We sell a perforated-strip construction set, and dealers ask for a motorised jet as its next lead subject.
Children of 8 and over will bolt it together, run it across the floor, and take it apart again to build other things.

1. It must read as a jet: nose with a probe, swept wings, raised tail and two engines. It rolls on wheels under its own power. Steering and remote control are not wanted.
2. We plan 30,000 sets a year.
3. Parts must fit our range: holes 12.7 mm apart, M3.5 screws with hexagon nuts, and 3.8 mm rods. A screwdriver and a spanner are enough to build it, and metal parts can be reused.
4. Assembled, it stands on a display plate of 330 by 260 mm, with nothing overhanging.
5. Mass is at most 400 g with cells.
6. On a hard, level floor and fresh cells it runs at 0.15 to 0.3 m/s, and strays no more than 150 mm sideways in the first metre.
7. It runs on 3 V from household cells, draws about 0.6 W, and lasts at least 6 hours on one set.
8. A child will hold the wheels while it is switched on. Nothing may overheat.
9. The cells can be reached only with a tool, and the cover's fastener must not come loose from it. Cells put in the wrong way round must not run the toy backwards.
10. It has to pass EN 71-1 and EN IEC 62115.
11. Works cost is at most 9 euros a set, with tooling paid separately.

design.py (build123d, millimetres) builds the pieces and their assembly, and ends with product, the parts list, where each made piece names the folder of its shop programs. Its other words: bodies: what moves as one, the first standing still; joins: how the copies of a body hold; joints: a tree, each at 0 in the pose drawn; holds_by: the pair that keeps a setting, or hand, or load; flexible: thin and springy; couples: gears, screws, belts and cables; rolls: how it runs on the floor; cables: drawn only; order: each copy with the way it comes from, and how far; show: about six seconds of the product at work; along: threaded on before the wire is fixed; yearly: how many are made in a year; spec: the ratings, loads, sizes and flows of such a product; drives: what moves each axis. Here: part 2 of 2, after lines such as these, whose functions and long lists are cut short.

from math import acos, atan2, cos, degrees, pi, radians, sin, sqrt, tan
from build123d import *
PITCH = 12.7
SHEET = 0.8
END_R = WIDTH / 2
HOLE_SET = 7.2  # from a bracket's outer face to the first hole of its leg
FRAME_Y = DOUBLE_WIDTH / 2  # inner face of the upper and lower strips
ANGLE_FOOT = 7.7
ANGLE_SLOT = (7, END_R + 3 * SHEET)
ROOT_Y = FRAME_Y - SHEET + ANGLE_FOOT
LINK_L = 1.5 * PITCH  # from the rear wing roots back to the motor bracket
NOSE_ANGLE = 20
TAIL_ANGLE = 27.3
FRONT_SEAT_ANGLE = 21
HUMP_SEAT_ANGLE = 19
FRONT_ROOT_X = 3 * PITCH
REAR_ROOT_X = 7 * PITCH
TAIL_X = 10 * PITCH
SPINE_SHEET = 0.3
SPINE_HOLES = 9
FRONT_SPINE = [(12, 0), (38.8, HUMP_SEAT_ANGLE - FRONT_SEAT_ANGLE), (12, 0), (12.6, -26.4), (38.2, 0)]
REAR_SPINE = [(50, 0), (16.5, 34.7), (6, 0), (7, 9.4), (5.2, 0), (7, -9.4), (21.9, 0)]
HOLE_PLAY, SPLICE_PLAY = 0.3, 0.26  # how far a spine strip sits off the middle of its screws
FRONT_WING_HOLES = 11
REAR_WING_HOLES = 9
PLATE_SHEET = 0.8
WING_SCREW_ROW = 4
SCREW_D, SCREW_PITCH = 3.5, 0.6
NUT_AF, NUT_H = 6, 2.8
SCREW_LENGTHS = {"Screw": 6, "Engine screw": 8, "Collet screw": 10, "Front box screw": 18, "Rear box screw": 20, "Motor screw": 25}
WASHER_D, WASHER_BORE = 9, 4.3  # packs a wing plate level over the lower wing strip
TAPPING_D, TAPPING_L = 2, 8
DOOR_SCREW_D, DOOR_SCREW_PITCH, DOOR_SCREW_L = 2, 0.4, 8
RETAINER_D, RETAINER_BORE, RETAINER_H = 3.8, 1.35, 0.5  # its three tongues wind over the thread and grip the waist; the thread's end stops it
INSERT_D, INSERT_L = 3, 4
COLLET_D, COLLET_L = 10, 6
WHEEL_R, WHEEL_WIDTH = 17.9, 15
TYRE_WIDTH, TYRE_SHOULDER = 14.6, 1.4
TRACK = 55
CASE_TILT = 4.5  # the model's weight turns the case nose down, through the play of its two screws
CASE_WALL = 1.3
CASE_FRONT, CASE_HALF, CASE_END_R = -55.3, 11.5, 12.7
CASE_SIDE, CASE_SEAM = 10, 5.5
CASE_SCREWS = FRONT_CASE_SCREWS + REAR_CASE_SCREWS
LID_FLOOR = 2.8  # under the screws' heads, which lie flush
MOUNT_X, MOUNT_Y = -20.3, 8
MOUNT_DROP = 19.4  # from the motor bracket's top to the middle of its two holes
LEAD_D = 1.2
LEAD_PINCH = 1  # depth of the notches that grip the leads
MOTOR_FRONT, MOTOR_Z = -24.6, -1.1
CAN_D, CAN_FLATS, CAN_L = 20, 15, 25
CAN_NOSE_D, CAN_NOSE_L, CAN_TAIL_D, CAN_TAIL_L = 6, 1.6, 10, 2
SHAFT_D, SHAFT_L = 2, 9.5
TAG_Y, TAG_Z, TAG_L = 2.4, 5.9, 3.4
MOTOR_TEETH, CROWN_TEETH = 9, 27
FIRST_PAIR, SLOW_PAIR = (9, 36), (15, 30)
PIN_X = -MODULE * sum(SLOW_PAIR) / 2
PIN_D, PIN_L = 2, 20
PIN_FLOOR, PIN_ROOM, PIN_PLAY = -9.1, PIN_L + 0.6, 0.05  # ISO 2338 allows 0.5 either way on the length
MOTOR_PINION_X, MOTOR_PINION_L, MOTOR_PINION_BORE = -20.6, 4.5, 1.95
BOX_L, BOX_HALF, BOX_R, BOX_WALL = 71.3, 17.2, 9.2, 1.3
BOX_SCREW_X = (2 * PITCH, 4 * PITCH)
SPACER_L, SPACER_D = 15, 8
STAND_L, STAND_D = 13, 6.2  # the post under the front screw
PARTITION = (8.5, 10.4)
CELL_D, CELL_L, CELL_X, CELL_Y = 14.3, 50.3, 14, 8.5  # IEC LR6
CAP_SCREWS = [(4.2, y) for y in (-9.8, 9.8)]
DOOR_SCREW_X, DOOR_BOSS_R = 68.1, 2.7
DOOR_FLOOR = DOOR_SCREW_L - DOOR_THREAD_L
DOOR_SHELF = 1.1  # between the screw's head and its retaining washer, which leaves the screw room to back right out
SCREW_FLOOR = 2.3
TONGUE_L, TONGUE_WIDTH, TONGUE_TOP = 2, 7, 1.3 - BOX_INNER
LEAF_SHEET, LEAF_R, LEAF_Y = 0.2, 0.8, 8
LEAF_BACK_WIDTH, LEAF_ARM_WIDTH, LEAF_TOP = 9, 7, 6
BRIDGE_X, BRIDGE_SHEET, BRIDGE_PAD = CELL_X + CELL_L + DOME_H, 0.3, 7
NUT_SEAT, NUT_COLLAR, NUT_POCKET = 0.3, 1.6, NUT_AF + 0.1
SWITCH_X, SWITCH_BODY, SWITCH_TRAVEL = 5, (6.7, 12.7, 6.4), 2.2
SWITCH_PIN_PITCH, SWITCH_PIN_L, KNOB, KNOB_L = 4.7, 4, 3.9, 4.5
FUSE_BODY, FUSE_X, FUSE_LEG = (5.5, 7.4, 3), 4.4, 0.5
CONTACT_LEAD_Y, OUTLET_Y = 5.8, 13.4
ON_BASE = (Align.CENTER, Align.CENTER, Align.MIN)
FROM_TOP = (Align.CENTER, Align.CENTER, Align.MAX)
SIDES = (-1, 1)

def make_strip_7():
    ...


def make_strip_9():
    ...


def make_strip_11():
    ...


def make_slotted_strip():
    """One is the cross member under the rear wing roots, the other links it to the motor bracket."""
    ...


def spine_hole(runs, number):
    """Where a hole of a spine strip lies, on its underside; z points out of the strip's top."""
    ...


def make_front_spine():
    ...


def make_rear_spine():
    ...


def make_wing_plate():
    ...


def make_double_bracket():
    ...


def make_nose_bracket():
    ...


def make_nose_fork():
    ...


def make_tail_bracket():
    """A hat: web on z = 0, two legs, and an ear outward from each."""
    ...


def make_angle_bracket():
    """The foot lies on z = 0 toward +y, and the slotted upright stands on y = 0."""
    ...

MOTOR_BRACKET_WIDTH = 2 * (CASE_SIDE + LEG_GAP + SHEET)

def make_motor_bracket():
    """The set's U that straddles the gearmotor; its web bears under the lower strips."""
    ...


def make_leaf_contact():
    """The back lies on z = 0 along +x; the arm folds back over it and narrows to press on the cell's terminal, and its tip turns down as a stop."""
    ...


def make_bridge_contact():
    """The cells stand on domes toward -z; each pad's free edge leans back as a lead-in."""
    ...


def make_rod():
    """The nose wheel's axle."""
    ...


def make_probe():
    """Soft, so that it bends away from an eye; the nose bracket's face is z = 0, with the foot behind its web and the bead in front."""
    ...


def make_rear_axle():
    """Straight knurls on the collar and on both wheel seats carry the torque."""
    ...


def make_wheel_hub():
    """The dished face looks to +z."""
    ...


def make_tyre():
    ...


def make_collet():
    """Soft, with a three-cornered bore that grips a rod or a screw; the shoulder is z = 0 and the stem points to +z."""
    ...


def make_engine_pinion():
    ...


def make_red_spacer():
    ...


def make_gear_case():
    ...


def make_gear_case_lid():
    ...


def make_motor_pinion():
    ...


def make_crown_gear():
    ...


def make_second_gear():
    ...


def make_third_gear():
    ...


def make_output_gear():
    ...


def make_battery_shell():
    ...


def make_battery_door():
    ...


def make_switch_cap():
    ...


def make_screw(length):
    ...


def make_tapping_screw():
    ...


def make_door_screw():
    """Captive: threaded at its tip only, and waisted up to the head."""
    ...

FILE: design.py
def make_retaining_washer():
    with BuildPart() as part:
        Cylinder(RETAINER_D / 2, RETAINER_H, align=ON_BASE)
        Hole(RETAINER_BORE / 2)
        with PolarLocations(0, 3):
            Box(RETAINER_D / 2 - 0.6, 0.3, RETAINER_H, align=(Align.MIN, Align.CENTER, Align.MIN), mode=Mode.SUBTRACT)
    return part.part


def make_insert():
    with BuildPart() as part:
        Cylinder(INSERT_D / 2, INSERT_L, align=FROM_TOP)
        Hole(DOOR_SCREW_D / 2)
    return part.part


def make_nut():
    """Its flats look along y."""
    with BuildPart() as part:
        Cylinder(NUT_AF * 0.6, NUT_H, align=ON_BASE)
        chamfer(part.edges().filter_by(GeomType.CIRCLE), 0.5)
        with BuildSketch():
            RegularPolygon(NUT_AF / 2, 6, major_radius=False)
            Circle(SCREW_D / 2, mode=Mode.SUBTRACT)
        extrude(amount=NUT_H, mode=Mode.INTERSECT)
    return part.part


def make_washer():
    with BuildPart() as part:
        Cylinder(WASHER_D / 2, SHEET, align=ON_BASE)
        Hole(WASHER_BORE / 2)
    return part.part


def make_gear_pin():
    with BuildPart() as part:
        Cylinder(PIN_D / 2, PIN_L, align=ON_BASE)
        chamfer(part.edges().filter_by(GeomType.CIRCLE), 0.2)
    return part.part


ARMATURE_D, ARMATURE_Z = 12.6, (-15, -6)


def make_motor_can():
    """Can, magnets and end cap, with the shaft along +z from the front face and the tags toward +x."""
    with BuildPart() as part:
        with BuildSketch():
            Circle(CAN_D / 2)
            Rectangle(CAN_FLATS, CAN_D, mode=Mode.INTERSECT)
        extrude(amount=-CAN_L)
        fillet(part.edges().filter_by(Plane.XY), 0.6)
        Cylinder(CAN_NOSE_D / 2, CAN_NOSE_L, align=ON_BASE)
        with Locations((0, 0, -CAN_L)):
            Cylinder(CAN_TAIL_D / 2, CAN_TAIL_L, align=FROM_TOP)
            with Locations([(TAG_Z, side * TAG_Y) for side in SIDES]):
                Box(0.3, 1.6, TAG_L, align=FROM_TOP)
        with Locations((0, 0, -1)):
            Cylinder(ARMATURE_D / 2 + 0.4, CAN_L - 3, align=FROM_TOP, mode=Mode.SUBTRACT)
        Cylinder(SHAFT_D / 2 + 0.03, 2 * (CAN_L + 1), mode=Mode.SUBTRACT)
    return part.part


def make_motor_rotor():
    """Shaft, three-pole armature, windings and commutator."""
    low, high = ARMATURE_Z
    with BuildPart() as part:
        with Locations((0, 0, SHAFT_L)):
            Cylinder(SHAFT_D / 2, SHAFT_L + CAN_L + 0.8, align=FROM_TOP)
        with BuildSketch(Plane.XY.offset(low)):
            Circle(ARMATURE_D / 2)
            with PolarLocations(ARMATURE_D / 2, 3):
                Rectangle(2.4, 1.6, mode=Mode.SUBTRACT)
        extrude(amount=high - low)
        with Locations((0, 0, (low + high) / 2)):
            Cylinder(ARMATURE_D / 2 - 1.5, high - low + 4)
        with Locations((0, 0, -1.1)):
            Cylinder(2, CAN_L - 3.2, align=FROM_TOP)
    return part.part


def make_capacitor():
    """A ceramic disc whose legs reach the motor's tags, which lie on z = 0."""
    with BuildPart() as part:
        with Locations(Plane.YZ * Pos(0, -4.5)):
            Cylinder(3, 1.8)
        fillet(part.edges().filter_by(GeomType.CIRCLE), 0.6)
        with Locations([(0, side * (TAG_Y - 0.5)) for side in SIDES]):
            Cylinder(0.25, 4, align=FROM_TOP)
    return part.part


def make_fuse():
    """Its legs are folded under it, and stand on z = 0 at the pitch of the switch's pins."""
    with BuildPart() as part:
        with Locations((FUSE_X - SWITCH_X, 0, FUSE_LEG)):
            Box(*FUSE_BODY, align=ON_BASE)
        fillet(part.edges(), 1)
        with GridLocations(0, SWITCH_PIN_PITCH, 1, 2):
            Cylinder(FUSE_LEG / 2, 2, align=ON_BASE)
    return part.part


def make_cell():
    with BuildPart() as part:
        Cylinder(CELL_D / 2, CELL_L - 1.2, align=ON_BASE)
        chamfer(part.edges().filter_by(GeomType.CIRCLE), 0.45)
        Cylinder(2.55, CELL_L, align=ON_BASE)
    return part.part


def make_switch_body():
    """Its back is z = 0, with three pins above; the slider's slot opens downward."""
    with BuildPart() as part:
        Box(*SWITCH_BODY, align=FROM_TOP)
        with GridLocations(0, SWITCH_PIN_PITCH, 1, 3):
            Box(1.2, 0.8, SWITCH_PIN_L, align=ON_BASE)
        with Locations((0, 0, -2)):
            Box(KNOB + 1.1, KNOB + SWITCH_TRAVEL + 2, 3.1, align=FROM_TOP, mode=Mode.SUBTRACT)
            Box(KNOB + 0.1, KNOB + SWITCH_TRAVEL + 0.1, SWITCH_BODY[2], align=FROM_TOP, mode=Mode.SUBTRACT)
    return part.part


def make_switch_slider():
    with BuildPart() as part:
        with Locations((0, 0, -2.05)):
            Box(KNOB + 1, KNOB + 2, 3, align=FROM_TOP)
            Box(KNOB, KNOB, SWITCH_BODY[2] + KNOB_L - 2.05, align=FROM_TOP)
    return part.part


# ---------------------------------------------------------------- layout


def rising(angle):
    """Turns x upward by angle, in the side view."""
    return Rot(0, -angle, 0)


def outward(side, y):
    """A place at y on that side of the model, with z pointing outward."""
    return Pos(0, side * y, 0) * Rot(-90 * side, 0, 0)


def at(place, *point):
    return [round(v, 3) for v in (place * Pos(*point)).position]


def way(place, *direction):
    return [round(v, 5) for v in ((place * Pos(*direction)).position - place.position).normalized()]


FLIP = Rot(180, 0, 0)
FRONT_FOOT_Z, REAR_FOOT_Z = -ANGLE_SLOT[1], SHEET - ANGLE_SLOT[1]  # a sheet apart, so that the wing strips cross flat
NOSE_AXLE = (FRONT_ROOT_X, FRONT_FOOT_Z - HOLE_SET - PITCH)
NOSE_FLOAT = ROOT_Y - NUT_AF / 2 - TYRE_WIDTH / 2  # the nose wheel has no collars: the fork's nuts meet the tyre's flat side
MOUNT = (REAR_ROOT_X + LINK_L, -END_R - MOUNT_DROP)
REAR_AXLE = (MOUNT[0] - MOUNT_X * cos(radians(CASE_TILT)), MOUNT[1] - MOUNT_X * sin(radians(CASE_TILT)))
STANCE = degrees(atan2(REAR_AXLE[1] - NOSE_AXLE[1], REAR_AXLE[0] - NOSE_AXLE[0]))

# FRAME lies in the lower strips' front hole, NOSE in the same hole, TAIL in their last
FRAME = Pos(NOSE_AXLE[0], 0, WHEEL_R) * rising(-STANCE) * Pos(-NOSE_AXLE[0], 0, -NOSE_AXLE[1])
NOSE = FRAME * rising(NOSE_ANGLE)
TAIL = FRAME * Pos(TAIL_X, 0, 0) * rising(TAIL_ANGLE)
HUMP, SADDLE = NOSE * Pos(4 * PITCH, 0, 0), TAIL * Pos(2 * PITCH, 0, 0)
UPPER_RUN = SADDLE.position - HUMP.position
UPPER = Pos((HUMP.position + SADDLE.position) / 2) * rising(degrees(atan2(UPPER_RUN.Z, UPPER_RUN.X))) * Pos(-4 * PITCH, 0, 0)

FRONT_SEAT = FRAME * rising(FRONT_SEAT_ANGLE) * Pos(0, 0, HOLE_SET)
HUMP_SEAT = HUMP * rising(HUMP_SEAT_ANGLE - NOSE_ANGLE) * Pos(0, 0, HOLE_SET)
TAIL_SEAT = TAIL * Pos(6 * PITCH, 0, HOLE_SET)
FRONT_SPINE_AT = FRONT_SEAT * Pos(HOLE_PLAY, 0, 0)
REAR_SPINE_AT = TAIL_SEAT * Pos(-HOLE_PLAY, 0, 0) * spine_hole(REAR_SPINE, SPINE_HOLES).inverse()
SPLICE = FRONT_SPINE_AT * spine_hole(FRONT_SPINE, SPINE_HOLES) * Pos(SPLICE_PLAY, 0, 0)
BOX = TAIL_SEAT * Pos(-PITCH - BOX_SCREW_X[1] - HOLE_PLAY, 0, -SPACER_L - BOX_R)
BOX_SEATS = [BOX * Pos(x, 0, BOX_R) for x in BOX_SCREW_X]

PROBE = NOSE * Pos(-2 * PITCH - HOLE_SET, 0, 0) * Rot(0, -90, 0)  # on the nose bracket's face, z forward
FORK = FRAME * Pos(FRONT_ROOT_X, 0, FRONT_FOOT_Z)
CROSS_MEMBER = FRAME * Pos(REAR_ROOT_X, 0, REAR_FOOT_Z)
MOTOR_BRACKET = FRAME * Pos(MOUNT[0], 0, -END_R)
NOSE_HUB = FRAME * Pos(NOSE_AXLE[0], 0, NOSE_AXLE[1])
REAR_HUB = FRAME * Pos(REAR_AXLE[0], 0, REAR_AXLE[1])
WHEELS = [NOSE_HUB * outward(-1, 0), *(REAR_HUB * outward(side, TRACK / 2) for side in SIDES)]
CASE = REAR_HUB * rising(CASE_TILT) * outward(1, 0)
PIN = CASE * Pos(PIN_X, 0, 0)
MOTOR = CASE * Plane((MOTOR_FRONT, 0, MOTOR_Z), x_dir=(0, 0, -1), z_dir=(1, 0, 0)).location
SWITCH = BOX * Pos(SWITCH_X, 0, 0)

# Each wing is a triangle of the root spacing and two strips
FRONT_SPAR, REAR_SPAR, ROOTS = (FRONT_WING_HOLES - 1) * PITCH, (REAR_WING_HOLES - 1) * PITCH, REAR_ROOT_X - FRONT_ROOT_X
FRONT_SWEEP = degrees(acos((FRONT_SPAR**2 + ROOTS**2 - REAR_SPAR**2) / (2 * FRONT_SPAR * ROOTS)))
REAR_SWEEP = 180 - degrees(acos((REAR_SPAR**2 + ROOTS**2 - FRONT_SPAR**2) / (2 * REAR_SPAR * ROOTS)))
FRONT_WING = {side: FORK * Pos(0, side * ROOT_Y, SHEET) * Rot(0, 0, side * FRONT_SWEEP) for side in SIDES}
REAR_WING = {side: CROSS_MEMBER * Pos(0, side * ROOT_Y, SHEET) * Rot(0, 0, side * REAR_SWEEP) for side in SIDES}
WING_TIP = {side: REAR_WING[side] * Pos(REAR_SPAR, 0, SHEET) * Rot(0, 0, 180 + side * (FRONT_SWEEP - REAR_SWEEP) / 2) for side in SIDES}
ENGINE_FOOT = {side: FRONT_WING[side] * Pos(FRONT_SPAR - WING_SCREW_ROW * PITCH, 0, 0) * Rot(0, 0, -side * FRONT_SWEEP) for side in SIDES}
ENGINE = {side: ENGINE_FOOT[side] * Pos(-ANGLE_FOOT, 0, -ANGLE_SLOT[0]) * Rot(0, -90, 0) for side in SIDES}  # z forward


def both(place, y, layers, turn=0):
    return [(place * outward(side, y) * Rot(0, 0, turn), layers * SHEET) for side in SIDES]


# Each bolt: the place under its head, and the thickness that it clamps
INNER, OUTER = FRAME_Y + SHEET, FRAME_Y + 2 * SHEET
BOLTS = {
    "front angle": both(FRAME * Pos(FRONT_ROOT_X, 0, 0), INNER, 2),
    "rear angle": both(FRAME * Pos(REAR_ROOT_X, 0, 0), INNER, 2),
    "nose": both(NOSE * Pos(-PITCH, 0, 0), OUTER, 2),
    "chin": both(NOSE, OUTER, 3),
    "hump": both(HUMP, OUTER, 3),
    "heel": both(TAIL, OUTER, 2),
    "saddle": both(SADDLE, OUTER, 2),
    "tail": both(TAIL * Pos(6 * PITCH, 0, 0), OUTER, 2),
    "front root": [(FORK * Pos(0, side * ROOT_Y, 2 * SHEET), 3 * SHEET) for side in SIDES],
    "rear root": [(CROSS_MEMBER * Pos(0, side * ROOT_Y, 2 * SHEET), 3 * SHEET) for side in SIDES],
    "wing tip": [(WING_TIP[side], 2 * SHEET) for side in SIDES],
    "plate": [(REAR_WING[side] * Pos(REAR_SPAR - WING_SCREW_ROW * PITCH, 0, SHEET + PLATE_SHEET), SHEET + PLATE_SHEET) for side in SIDES],
    "spine": [(seat * Pos(0, 0, SPINE_SHEET), SPINE_SHEET + SHEET) for seat in (FRONT_SEAT, HUMP_SEAT, TAIL_SEAT)],
    "splice": [(SPLICE * Pos(0, 0, 2 * SPINE_SHEET), 2 * SPINE_SHEET)],
    "link": [(place * FLIP, 2 * SHEET) for place in (CROSS_MEMBER * Pos(0, 0, -SHEET), CROSS_MEMBER * Pos(LINK_L, 0, 0))],
}
ENGINE_BOLTS = [(ENGINE_FOOT[side] * Pos(0, 0, 2 * SHEET + PLATE_SHEET), 3 * SHEET + PLATE_SHEET) for side in SIDES]
BOX_BOLTS = [(seat * Pos(0, 0, length + SPINE_SHEET) * Rot(0, 0, 90), length + SPINE_SHEET + BOX_WALL - NUT_SEAT) for seat, length in zip(BOX_SEATS, (STAND_L, SPACER_L))]
MOTOR_BOLTS = [(CASE * Pos(MOUNT_X, 0, 0) * Rot(0, 0, CASE_TILT / 2) * Pos(0, side * MOUNT_Y, MOTOR_BRACKET_WIDTH / 2), MOTOR_BRACKET_WIDTH) for side in SIDES]
COLLET_BOLTS = [(ENGINE[side] * FLIP * Pos(0, 0, SHEET), SHEET) for side in SIDES]
SHORT_BOLTS = [bolt for bolts in BOLTS.values() for bolt in bolts]
ALL_BOLTS = SHORT_BOLTS + ENGINE_BOLTS + BOX_BOLTS + MOTOR_BOLTS + COLLET_BOLTS


if __name__ == "__main__":
    strip_7, strip_9, strip_11 = make_strip_7(), make_strip_9(), make_strip_11()
    double, angle, plate, slotted = make_double_bracket(), make_angle_bracket(), make_wing_plate(), make_slotted_strip()
    rod, collet, pinion, hub, tyre = make_rod(), make_collet(), make_engine_pinion(), make_wheel_hub(), make_tyre()
    screws = {name: make_screw(length) for name, length in SCREW_LENGTHS.items()}
    nut, washer, tapping, leaf, cell = make_nut(), make_washer(), make_tapping_screw(), make_leaf_contact(), make_cell()
    assembly = Compound(children=[
        *[FRAME * outward(side, FRAME_Y) * strip_11 for side in SIDES],  # Strip 11 holes
        *[FRONT_WING[side] * strip_11 for side in SIDES],  # Strip 11 holes
        *[UPPER * outward(side, FRAME_Y) * strip_9 for side in SIDES],  # Strip 9 holes
        *[REAR_WING[side] * strip_9 for side in SIDES],  # Strip 9 holes
        *[NOSE * Pos(-2 * PITCH, 0, 0) * outward(side, INNER) * strip_7 for side in SIDES],  # Strip 7 holes
        *[TAIL * outward(side, INNER) * strip_7 for side in SIDES],  # Strip 7 holes
        *[seat * FLIP * double for seat in (FRONT_SEAT, HUMP_SEAT)],  # Double bracket
        PROBE * Rot(0, 180, 0) * make_nose_bracket(),  # Nose bracket-1
        TAIL_SEAT * FLIP * make_tail_bracket(),  # Tail bracket-1
        *[root * Rot(0, 0, 90 - 90 * side) * Pos(0, FRAME_Y - SHEET, 0) * angle for root in (FORK, CROSS_MEMBER) for side in SIDES],  # Angle bracket
        *[ENGINE_FOOT[side] * Pos(-ANGLE_FOOT, 0, 0) * FLIP * Rot(0, 0, -90) * angle for side in SIDES],  # Angle bracket
        FORK * FLIP * make_nose_fork(),  # Nose fork-1
        CROSS_MEMBER * Pos(0, 0, -SHEET) * Rot(0, 0, 90) * slotted,  # Slotted strip-1
        CROSS_MEMBER * Pos(LINK_L / 2, 0, 0) * slotted,  # Slotted strip-2
        MOTOR_BRACKET * FLIP * make_motor_bracket(),  # Motor bracket-1
        FRONT_SPINE_AT * make_front_spine(),  # Front spine-1
        REAR_SPINE_AT * make_rear_spine(),  # Rear spine-1
        *[WING_TIP[side] * plate for side in SIDES],  # Wing plate
        *[ENGINE_FOOT[side] * Pos(0, 0, SHEET) * washer for side in SIDES],  # Washer
        PROBE * make_probe(),  # Probe-1
        NOSE_HUB * outward(1, 0) * rod,  # Rod-1
        *[ENGINE[side] * Pos(0, 0, COLLET_L) * Rot(0, 0, 90) * collet for side in SIDES],  # Collet
        *[ENGINE[side] * Pos(0, 0, COLLET_L) * pinion for side in SIDES],  # Engine pinion
        *[place * hub for place in WHEELS],  # Wheel hub
        *[place * tyre for place in WHEELS],  # Tyre
        CASE * make_gear_case(),  # Gear case-1
        CASE * make_gear_case_lid(),  # Gear case lid-1
        CASE * make_rear_axle(),  # Rear axle-1
        CASE * make_output_gear(),  # Output gear-1
        PIN * make_third_gear(),  # Third gear-1
        CASE * make_second_gear(),  # Second gear-1
        PIN * make_crown_gear(),  # Crown gear-1
        PIN * Pos(0, 0, PIN_FLOOR) * make_gear_pin(),  # Gear pin-1
        MOTOR * make_motor_can(),  # Motor can-1
        MOTOR * make_motor_rotor(),  # Motor rotor-1
        MOTOR * Pos(0, 0, MOTOR_PINION_X - MOTOR_FRONT) * make_motor_pinion(),  # Motor pinion-1
        CASE * Pos(MOTOR_FRONT - CAN_L - CAN_TAIL_L - 1.1, 0, MOTOR_Z - TAG_Z + 0.15) * FLIP * make_capacitor(),  # Capacitor-1
        BOX * make_battery_shell(),  # Battery shell-1
        BOX * make_battery_door(),  # Battery door-1
        BOX * make_switch_cap(),  # Switch cap-1
        SWITCH * make_switch_body(),  # Switch body-1
        SWITCH * Pos(0, SWITCH_TRAVEL / 2, 0) * make_switch_slider(),  # Switch slider-1
        SWITCH * Pos(0, SWITCH_PIN_PITCH / 2, SWITCH_PIN_L) * make_fuse(),  # Fuse-1
        *[BOX * Pos(PARTITION[1], side * LEAF_Y, LEAF_TOP) * Rot(0, 90, 0) * leaf for side in SIDES],  # Leaf contact
        BOX * Plane.YZ.offset(BRIDGE_X).location * make_bridge_contact(),  # Bridge contact-1
        BOX * Pos(CELL_X + CELL_L, -CELL_Y, 0) * Rot(0, -90, 0) * cell,  # Cell-1
        BOX * Pos(CELL_X, CELL_Y, 0) * Rot(0, 90, 0) * cell,  # Cell-2
        BOX_SEATS[1] * make_red_spacer(),  # Red spacer-1
        *[place * screws["Screw"] for place, _ in SHORT_BOLTS],  # Screw
        *[place * screws["Engine screw"] for place, _ in ENGINE_BOLTS],  # Engine screw
        *[place * screws["Collet screw"] for place, _ in COLLET_BOLTS],  # Collet screw
        BOX_BOLTS[0][0] * screws["Front box screw"],  # Front box screw-1
        BOX_BOLTS[1][0] * screws["Rear box screw"],  # Rear box screw-1
        *[place * screws["Motor screw"] for place, _ in MOTOR_BOLTS],  # Motor screw
        *[place * Pos(0, 0, -grip - NUT_H) * nut for place, grip in ALL_BOLTS],  # Nut
        *[CASE * Pos(x, y, CASE_SEAM + LID_FLOOR) * tapping for x, y in CASE_SCREWS],  # Tapping screw
        *[BOX * Pos(x, y, -SCREW_FLOOR) * FLIP * tapping for x, y in CAP_SCREWS],  # Tapping screw
        BOX * Pos(DOOR_SCREW_X, 0, -DOOR_FLOOR) * FLIP * make_door_screw(),  # Door screw-1
        BOX * Pos(DOOR_SCREW_X, 0, DOOR_SHELF - DOOR_FLOOR) * make_retaining_washer(),  # Retaining washer-1
        BOX * Pos(DOOR_SCREW_X, 0, 0) * FLIP * make_insert(),  # Insert-1
    ])


# ---------------------------------------------------------------- the product


def copies(piece, *numbers):
    return [f"{piece}-{n}" for n in numbers]


def made(folder, material, finish, **more):
    return {"folder": folder, "material": material, "finish": finish, **more}


def thread(male, z0, z1, d=SCREW_D, pitch=SCREW_PITCH):
    return [{"male": male, "d": d, "pitch": pitch, "from": [0, 0, z0], "to": [0, 0, z1]}]


def screw(length):
    return {"bought": f"pan head screw M3.5x{length}, cross recess, JIS B1111", "material": "steel", "finish": "zinc steel", "threads": thread(True, 0, -length)}


def put(names, direction=None, travel=40):
    step = {"put": [names] if isinstance(names, str) else names}
    return {**step, "from": direction, "travel": travel} if direction else step


BOLT_NUMBERS, count = {}, 0
for joint_name, joint_bolts in BOLTS.items():
    BOLT_NUMBERS[joint_name] = list(range(count + 1, count + len(joint_bolts) + 1))
    count += len(joint_bolts)
ENGINE_NUTS, BOX_NUTS, MOTOR_NUTS, COLLET_NUTS = (copies("Nut", count + k, count + k + 1) for k in (1, 3, 5, 7))


def bolted(name, k, nut_from=None):
    """Screw, then nut; where the frame is too narrow for that, the nut is slid in first."""
    number, place = BOLT_NUMBERS[name][k], BOLTS[name][k][0]
    screw_in = put(f"Screw-{number}", way(place, 0, 0, 1), 30)
    return [put(f"Nut-{number}", nut_from, 45), screw_in] if nut_from else [screw_in, put(f"Nut-{number}", way(place, 0, 0, -1), 40)]


def bolted_pair(name, nut_from=None):
    return bolted(name, 0, nut_from) + bolted(name, 1, nut_from)


LEFT, RIGHT = [0, -1, 0], [0, 1, 0]
OUT = [LEFT, RIGHT]
UP, DOWN, FORWARD = way(FRAME, 0, 0, 1), way(FRAME, 0, 0, -1), way(FRAME, -1, 0, 0)
BOX_UP, BOX_DOWN = way(BOX, 0, 0, 1), way(BOX, 0, 0, -1)

# Gearmotor and battery box leave the factory wired together, and the gears greased; here each is built on its own
ORDER = [
    {"group": "motor", "steps": [
        put(["Motor can-1", "Motor rotor-1"]),
        put("Motor pinion-1", way(MOTOR, 0, 0, 1), 15),
        put("Capacitor-1", way(MOTOR, 0, 0, -1), 10)]},
    {"group": "output shaft", "steps": [put("Rear axle-1"), put("Output gear-1", RIGHT)]},
    {"group": "gearmotor", "steps": [
        put("Gear case-1"),
        *(put(name, RIGHT, 30) for name in ("Gear pin-1", "Crown gear-1", "@motor", "Second gear-1", "Third gear-1")),
        put("@output shaft", RIGHT, 55),
        put("Gear case lid-1", RIGHT),
        put(copies("Tapping screw", 1, 2, 3, 4), RIGHT)]},
    {"group": "switch cap", "steps": [put("Switch cap-1"), put(["Switch body-1", "Switch slider-1"], BOX_UP, 20), put("Fuse-1", BOX_UP, 15)]},
    {"group": "battery box", "steps": [
        put("Battery shell-1"),
        put(["Insert-1", *BOX_NUTS], BOX_DOWN, 25),
        put([*copies("Leaf contact", 1, 2), "Bridge contact-1"], BOX_DOWN, 20),
        put("@switch cap", BOX_DOWN, 20),
        put(copies("Tapping screw", 5, 6), BOX_DOWN, 20),
        put("Red spacer-1", BOX_UP, 15)]},
    {"group": "motor hanger", "steps": [
        put("Slotted strip-2"),
        put("Slotted strip-1", DOWN, 15), *bolted("link", 0),
        put("Motor bracket-1", UP), *bolted("link", 1)]},
    *({"group": f"wheel {k + 1}", "steps": [put(f"Wheel hub-{k + 1}"), put(f"Tyre-{k + 1}", way(place, 0, 0, -1), 20)]} for k, place in enumerate(WHEELS)),
    *({"group": f"lower strip {k + 1}", "steps": [
        put(f"Strip 11 holes-{k + 1}"),
        put(copies("Angle bracket", k + 1, k + 3), DOWN, 20),
        *bolted("front angle", k), *bolted("rear angle", k)]} for k in (0, 1)),
    *({"group": f"engine {k + 1}", "steps": [
        put(f"Angle bracket-{k + 5}"),
        put(f"Collet screw-{k + 1}", way(ENGINE[side], 0, 0, -1), 25),
        put(COLLET_NUTS[k], FORWARD, 15),
        put(f"Collet-{k + 1}", FORWARD, 15),
        put(f"Engine pinion-{k + 1}", FORWARD, 15)]} for k, side in enumerate(SIDES)),
    {"group": "nose", "steps": [
        put("Nose bracket-1"),
        put("Probe-1", way(PROBE, 0, 0, -1), 70),
        *(put(f"Strip 7 holes-{k + 1}", OUT[k]) for k in (0, 1)),
        *bolted_pair("nose", way(NOSE, 0, 0, -1))]},
    put("Front spine-1"), put("Rear spine-1", UP), *bolted("splice", 0),
    put("Double bracket-1", way(FRONT_SEAT, 0, 0, -1)), *bolted("spine", 0),
    put("Double bracket-2", way(HUMP_SEAT, 0, 0, -1)), *bolted("spine", 1),
    put("Tail bracket-1", way(TAIL, 0, 0, -1)), *bolted("spine", 2),
    *(put(name, OUT[k]) for k in (0, 1) for name in (f"@lower strip {k + 1}", f"Strip 9 holes-{k + 1}")),
    put("@nose", way(NOSE, -1, 0, 0), 70),
    *bolted_pair("chin", way(NOSE, 0, 0, -1)),
    *bolted_pair("hump", way(HUMP_SEAT, 0, 0, -1)),
    *(put(f"Strip 7 holes-{k + 3}", OUT[k]) for k in (0, 1)),
    *bolted_pair("heel", DOWN),
    *bolted_pair("saddle", way(TAIL, 0, 0, -1)),
    *bolted_pair("tail", way(TAIL, 1, 0, 0)),
    put("Nose fork-1", DOWN), put("@motor hanger", DOWN),
    *(put(f"{name}-{k + 3}", OUT[k], 120) for k in (0, 1) for name in ("Strip 11 holes", "Strip 9 holes")),
    *bolted_pair("front root"), *bolted_pair("rear root"), *bolted_pair("wing tip"),
    put(copies("Washer", 1, 2), UP),
    put(copies("Wing plate", 1, 2), UP),
    *bolted_pair("plate"),
    put(["@engine 1", "@engine 2"], DOWN),
    put(copies("Engine screw", 1, 2), UP),
    put(ENGINE_NUTS, DOWN),
    put("@battery box", BOX_DOWN),
    put(["Front box screw-1", "Rear box screw-1"], BOX_UP),
    put("Cell-1", BOX_DOWN), put("Cell-2", BOX_DOWN),
    {"group": "door", "steps": [put("Battery door-1"), put("Retaining washer-1", BOX_UP, 10)]},
    {"put": ["@door"], "path": [[(TONGUE_L + 0.3) * v for v in way(BOX, 1, 0, 0)], [30 * v for v in BOX_DOWN]]},
    put("Door screw-1", BOX_DOWN),
    put("@gearmotor", DOWN),
    put(copies("Motor screw", 1, 2), RIGHT),
    put(MOTOR_NUTS, LEFT),
    put("@wheel 2", LEFT), put("@wheel 3", RIGHT),
    put("@wheel 1", DOWN),
    put("Rod-1", LEFT, 70),
]

# The twin lead from the gearmotor's front to the battery box, as x, y, z in the frame
LEAD_WAY = [(59.3, 3.5, -24), (56.6, 2.5, -18), (56.6, 1.5, -11.5), (59.5, 0.5, -6), (65.5, 0, -3.8), (72, 0, -6.6), (78.5, 0, -10.2),
            (90, 0.5, -12.4), (105, 2.5, -11.8), (117, 6, -10), (128, 10.8, -9.8), (137, 13.2, -10.9)]


def lead(finish, side, end):
    """One core: from its motor tag past the capacitor to the knots' room, out through the notch, and round the cap's screw to its end in the battery box."""
    y, z, x = side * (LEAD_D + 0.05) / 2, CASE_SEAM - LEAD_PINCH / 2, MOTOR_FRONT - CAN_L - TAG_L + 0.4
    inside = [(x, side * (TAG_Y + 0.4), MOTOR_Z - TAG_Z + 0.2), (x - 0.1, side * 4.3, -3), (x, side * 4.3, 1), (x + 0.6, side * 2.6, z - 0.2)]
    level = 2 + y
    behind = [(4.2, OUTLET_Y + 0.3, level), (6.6, 12.4, level), (7.5, CAP_SCREWS[1][1], level)]
    points = [*(at(CASE, *p) for p in inside),
              *(at(CASE, CASE_FRONT + out, y, z) for out in (CASE_WALL, -1)), at(CASE, CASE_FRONT - 6, y - 0.8, z - 0.3 + y / 2),
              *(at(FRAME, px, py + y, pz) for px, py, pz in LEAD_WAY),
              *(at(BOX, x, OUTLET_Y + y, LEAD_PINCH / 2) for x in (-1.5, BOX_WALL)), *(at(BOX, *p) for p in (*behind, *end))]
    return cable(finish, points)

def cable(finish, points):
    ways = [Vector(*points[min(k + 1, len(points) - 1)]) - Vector(*points[max(k - 1, 0)]) for k in range(len(points))]
    return {"d": LEAD_D, "finish": finish, "through": [["frame", p, [round(v, 3) for v in w.normalized()]] for p, w in zip(points, ways)]}


SILVER, RED, YELLOW, BLACK = "#b9bcc2 paint", "#d5281e plastic", "#e2b818 plastic", "#1b1b1d plastic"
STEEL, ACETAL = "steel DC01", "acetal (POM)"
MOTOR_NAME = "brushed DC motor, size 130, 3 V, 6000 rpm, 0.9 A and 2.6 mNm stalled, knurled shaft end"
SWITCH_NAME = "slide switch SS-12D10, 2 A"


def hinge(name, place, axis=RIGHT):
    return {"name": name, "type": "hinge", "on": "frame", "moves": name, "at": at(place, 0, 0, 0), "axis": axis}


product = {
    "name": "Construction-set toy jet, a wheeled robot with one gearmotor",
    "yearly": 30000,
    "pieces": {
        "Strip 7 holes": made("strip_7", STEEL, SILVER),
        "Strip 9 holes": made("strip_9", STEEL, SILVER),
        "Strip 11 holes": made("strip_11", STEEL, SILVER),
        "Double bracket": made("double_bracket", STEEL, SILVER),
        "Nose bracket": made("nose_bracket", STEEL, SILVER),
        "Tail bracket": made("tail_bracket", STEEL, SILVER),
        "Angle bracket": made("angle_bracket", STEEL, SILVER),
        "Nose fork": made("nose_fork", STEEL, SILVER),
        "Slotted strip": made("slotted_strip", STEEL, SILVER),
        "Motor bracket": made("motor_bracket", STEEL, SILVER),
        "Front spine": made("front_spine", "spring steel", "#c8281f paint", flexible=True),
        "Rear spine": made("rear_spine", "spring steel", "#c8281f paint", flexible=True),
        "Wing plate": made("wing_plate", STEEL, "#f5a80f paint"),
        "Rod": made("rod", "cold-heading steel C10C", "nickel"),
        "Rear axle": made("rear_axle", "cold-heading steel C10C", "nickel"),
        "Probe": made("probe", "TPE", BLACK, flexible=True),
        "Collet": made("collet", "TPE", BLACK),
        "Engine pinion": made("engine_pinion", ACETAL, RED),
        "Wheel hub": made("wheel_hub", "PP", BLACK),
        "Tyre": made("tyre", "TPE", BLACK),
        "Red spacer": made("red_spacer", "ABS", RED),
        "Gear case": made("gear_case", "ABS", YELLOW),
        "Gear case lid": made("gear_case_lid", "ABS", YELLOW),
        "Motor pinion": made("motor_pinion", ACETAL, "white plastic"),
        "Crown gear": made("crown_gear", "PA6", "white plastic"),
        "Second gear": made("second_gear", ACETAL, "white plastic"),
        "Third gear": made("third_gear", "PA6", "white plastic"),
        "Output gear": made("output_gear", ACETAL, "white plastic"),
        "Battery shell": made("battery_shell", "ABS", BLACK),
        "Battery door": made("battery_door", "ABS", BLACK),
        "Switch cap": made("switch_cap", "ABS", RED),
        "Leaf contact": made("leaf_contact", "stainless spring steel 301", "nickel", flexible=True),
        "Bridge contact": made("bridge_contact", "brass C260", "nickel"),
        **{name: screw(length) for name, length in SCREW_LENGTHS.items()},
        "Door screw": {"bought": f"captive pan head screw M{DOOR_SCREW_D}x{DOOR_SCREW_L}, waisted shank, cross recess", "material": "steel", "finish": "zinc steel",
                       "threads": thread(True, -DOOR_FLOOR, -DOOR_SCREW_L, DOOR_SCREW_D, DOOR_SCREW_PITCH)},
        "Retaining washer": {"bought": f"screw retaining washer for M{DOOR_SCREW_D}, nylon", "material": "PA6", "finish": "white plastic", "flexible": True},
        "Insert": {"bought": f"INSERT M{DOOR_SCREW_D}x{INSERT_L}"},
        "Nut": {"bought": "hexagon nut M3.5, DIN 934", "material": "steel", "finish": "zinc steel", "threads": thread(False, 0, NUT_H)},
        "Washer": {"bought": "ISO7089 M4"},
        "Tapping screw": {"bought": f"TAPPING {TAPPING_D}x{TAPPING_L}"},
        "Gear pin": {"bought": f"ISO2338 {PIN_D}x{PIN_L}"},
        "Cell": {"bought": "CELL AA", "grams": 23},
        "Motor can": {"bought": MOTOR_NAME, "material": "steel", "finish": "zinc steel", "grams": 12},
        "Motor rotor": {"bought": MOTOR_NAME, "material": "steel", "finish": "steel", "grams": 5},
        "Capacitor": {"bought": "ceramic disc capacitor 100 nF 50 V", "material": "ceramic", "finish": "#c98a3a plastic", "grams": 0.2},
        "Fuse": {"bought": "resettable PTC fuse, radial, 0.35 A hold, 0.7 A trip, 0.3 ohm, 6 V", "material": "HDPE", "finish": "#d9b13b plastic", "grams": 0.2},
        "Switch body": {"bought": SWITCH_NAME, "material": "steel", "finish": "zinc steel", "grams": 1},
        "Switch slider": {"bought": SWITCH_NAME, "material": "PA6", "finish": BLACK, "grams": 0.2},
    },
    "bodies": {
        "frame": [],
        "nose axle": ["Rod-1", "Wheel hub-1", "Tyre-1"],
        "rear axle": ["Rear axle-1", "Output gear-1", *copies("Wheel hub", 2, 3), *copies("Tyre", 2, 3)],
        "third gear": ["Third gear-1"],
        "second gear": ["Second gear-1"],
        "crown gear": ["Crown gear-1"],
        "rotor": ["Motor rotor-1", "Motor pinion-1"],
        "switch": ["Switch slider-1"],
    },
    "joins": [
        *([f"Tyre-{k}", f"Wheel hub-{k}", "press"] for k in (1, 2, 3)),
        ["Wheel hub-1", "Rod-1", "press"],
        *([name, "Rear axle-1", "press"] for name in ("Wheel hub-2", "Wheel hub-3", "Output gear-1")),
        ["Motor pinion-1", "Motor rotor-1", "press"],
        ["Probe-1", "Nose bracket-1", "press"],
        *([f"Collet-{k}", f"Engine pinion-{k}", "press"] for k in (1, 2)),
        *([f"Collet-{k}", f"Collet screw-{k}", "press"] for k in (1, 2)),  # the soft bore is pushed on the screw's free end, as on a rod
        *([name, "Battery shell-1", "press"] for name in ("Leaf contact-1", "Leaf contact-2", "Bridge contact-1", "Insert-1", "Red spacer-1", *BOX_NUTS)),
        ["Retaining washer-1", "Door screw-1", "press"],
        ["Capacitor-1", "Motor can-1", "solder"],
        ["Fuse-1", "Switch body-1", "solder"],
    ],
    "joints": [
        {**hinge("nose axle", NOSE_HUB), "type": "turn-slide", "range": {"slide": [-NOSE_FLOAT, NOSE_FLOAT]}}, hinge("rear axle", REAR_HUB),
        hinge("third gear", PIN), hinge("second gear", REAR_HUB), hinge("crown gear", PIN),
        hinge("rotor", MOTOR, way(MOTOR, 0, 0, 1)),
        {"name": "switch", "type": "slide", "on": "frame", "moves": "switch", "at": at(SWITCH, 0, 0, -SWITCH_BODY[2] / 2), "axis": LEFT,
         "range": [0, SWITCH_TRAVEL], "holds_by": ["Switch slider-1", "Switch body-1"]},
    ],
    "couples": [
        {"follows": "third gear", "drive": "rear axle", "ratio": -SLOW_PAIR[1] / SLOW_PAIR[0], "between": ["Third gear-1", "Output gear-1"]},
        {"follows": "second gear", "drive": "third gear", "ratio": -SLOW_PAIR[1] / SLOW_PAIR[0], "between": ["Second gear-1", "Third gear-1"]},
        {"follows": "crown gear", "drive": "second gear", "ratio": -FIRST_PAIR[1] / FIRST_PAIR[0], "between": ["Crown gear-1", "Second gear-1"]},
        {"follows": "rotor", "drive": "crown gear", "ratio": -CROWN_TEETH / MOTOR_TEETH, "between": ["Motor pinion-1", "Crown gear-1"]},
    ],
    # 48 to 1 at an efficiency of 0.65, with 3 V at the motor: 0.08 N m stalled, 125 rpm free, 0.23 m/s on the floor
    "drives": [{"joint": "rear axle", "by": ["Motor can-1", "Motor rotor-1"], "rated": 0.025, "peak": 0.08, "speed": 750, "brake": False}],
    "rolls": {"along": [-1, 0, 0], "wheels": [["nose axle.turn", "Tyre-1"], ["rear axle", "Tyre-2", "Tyre-3"]], "driven_by": "rear axle"},
    # Plus: Cell-1, Leaf contact-1, short red link, left pin, slider, middle pin, fuse, right pin, red lead, motor.
    # Minus: white lead, Leaf contact-2, Cell-2, bridge. The slider is off at the right, where it only bridges the fuse.
    # Each lead is knotted behind both notches: over the motor's tail, and outboard of the cap's screw; the knots are left out
    # The fuse carries the 0.33 A of the rated torque, and trips on a stalled motor (0.8 A from fresh cells) or a shorted lead. The switch is the only stop.
    # The capacitor lies across the motor's tags. There is no board, brake or sensor.
    "cables": [
        lead("red plastic", -1, [(7, 7, 1.4), (SWITCH_X + 0.4, SWITCH_PIN_PITCH + 0.4, 1.4)]),
        lead("white plastic", 1, [(7.6, 7.2, 2.6), (PARTITION[0] + 0.2, CONTACT_LEAD_Y + 0.1, 2.5), (PARTITION[1], CONTACT_LEAD_Y, 2.4)]),
        cable("red plastic", [at(BOX, *p) for p in ((SWITCH_X, -SWITCH_PIN_PITCH - 0.3, SWITCH_PIN_L - 1), (PARTITION[0], -CONTACT_LEAD_Y, 2), (PARTITION[1], -CONTACT_LEAD_Y, 1.8))]),
    ],
    "order": ORDER,
    "show": [
        {"move": {"switch": SWITCH_TRAVEL}, "seconds": 0.7},
        {"move": {"rear axle": -1080}, "seconds": 4.6, "steady": True},
        {"move": {"switch": 0}, "seconds": 0.7},
    ],
    "spec": {"size": [292, 232, 84], "grams": 330, "volts": 3, "watts": 0.6, "run_hours": 6, "use": "toy"},
}
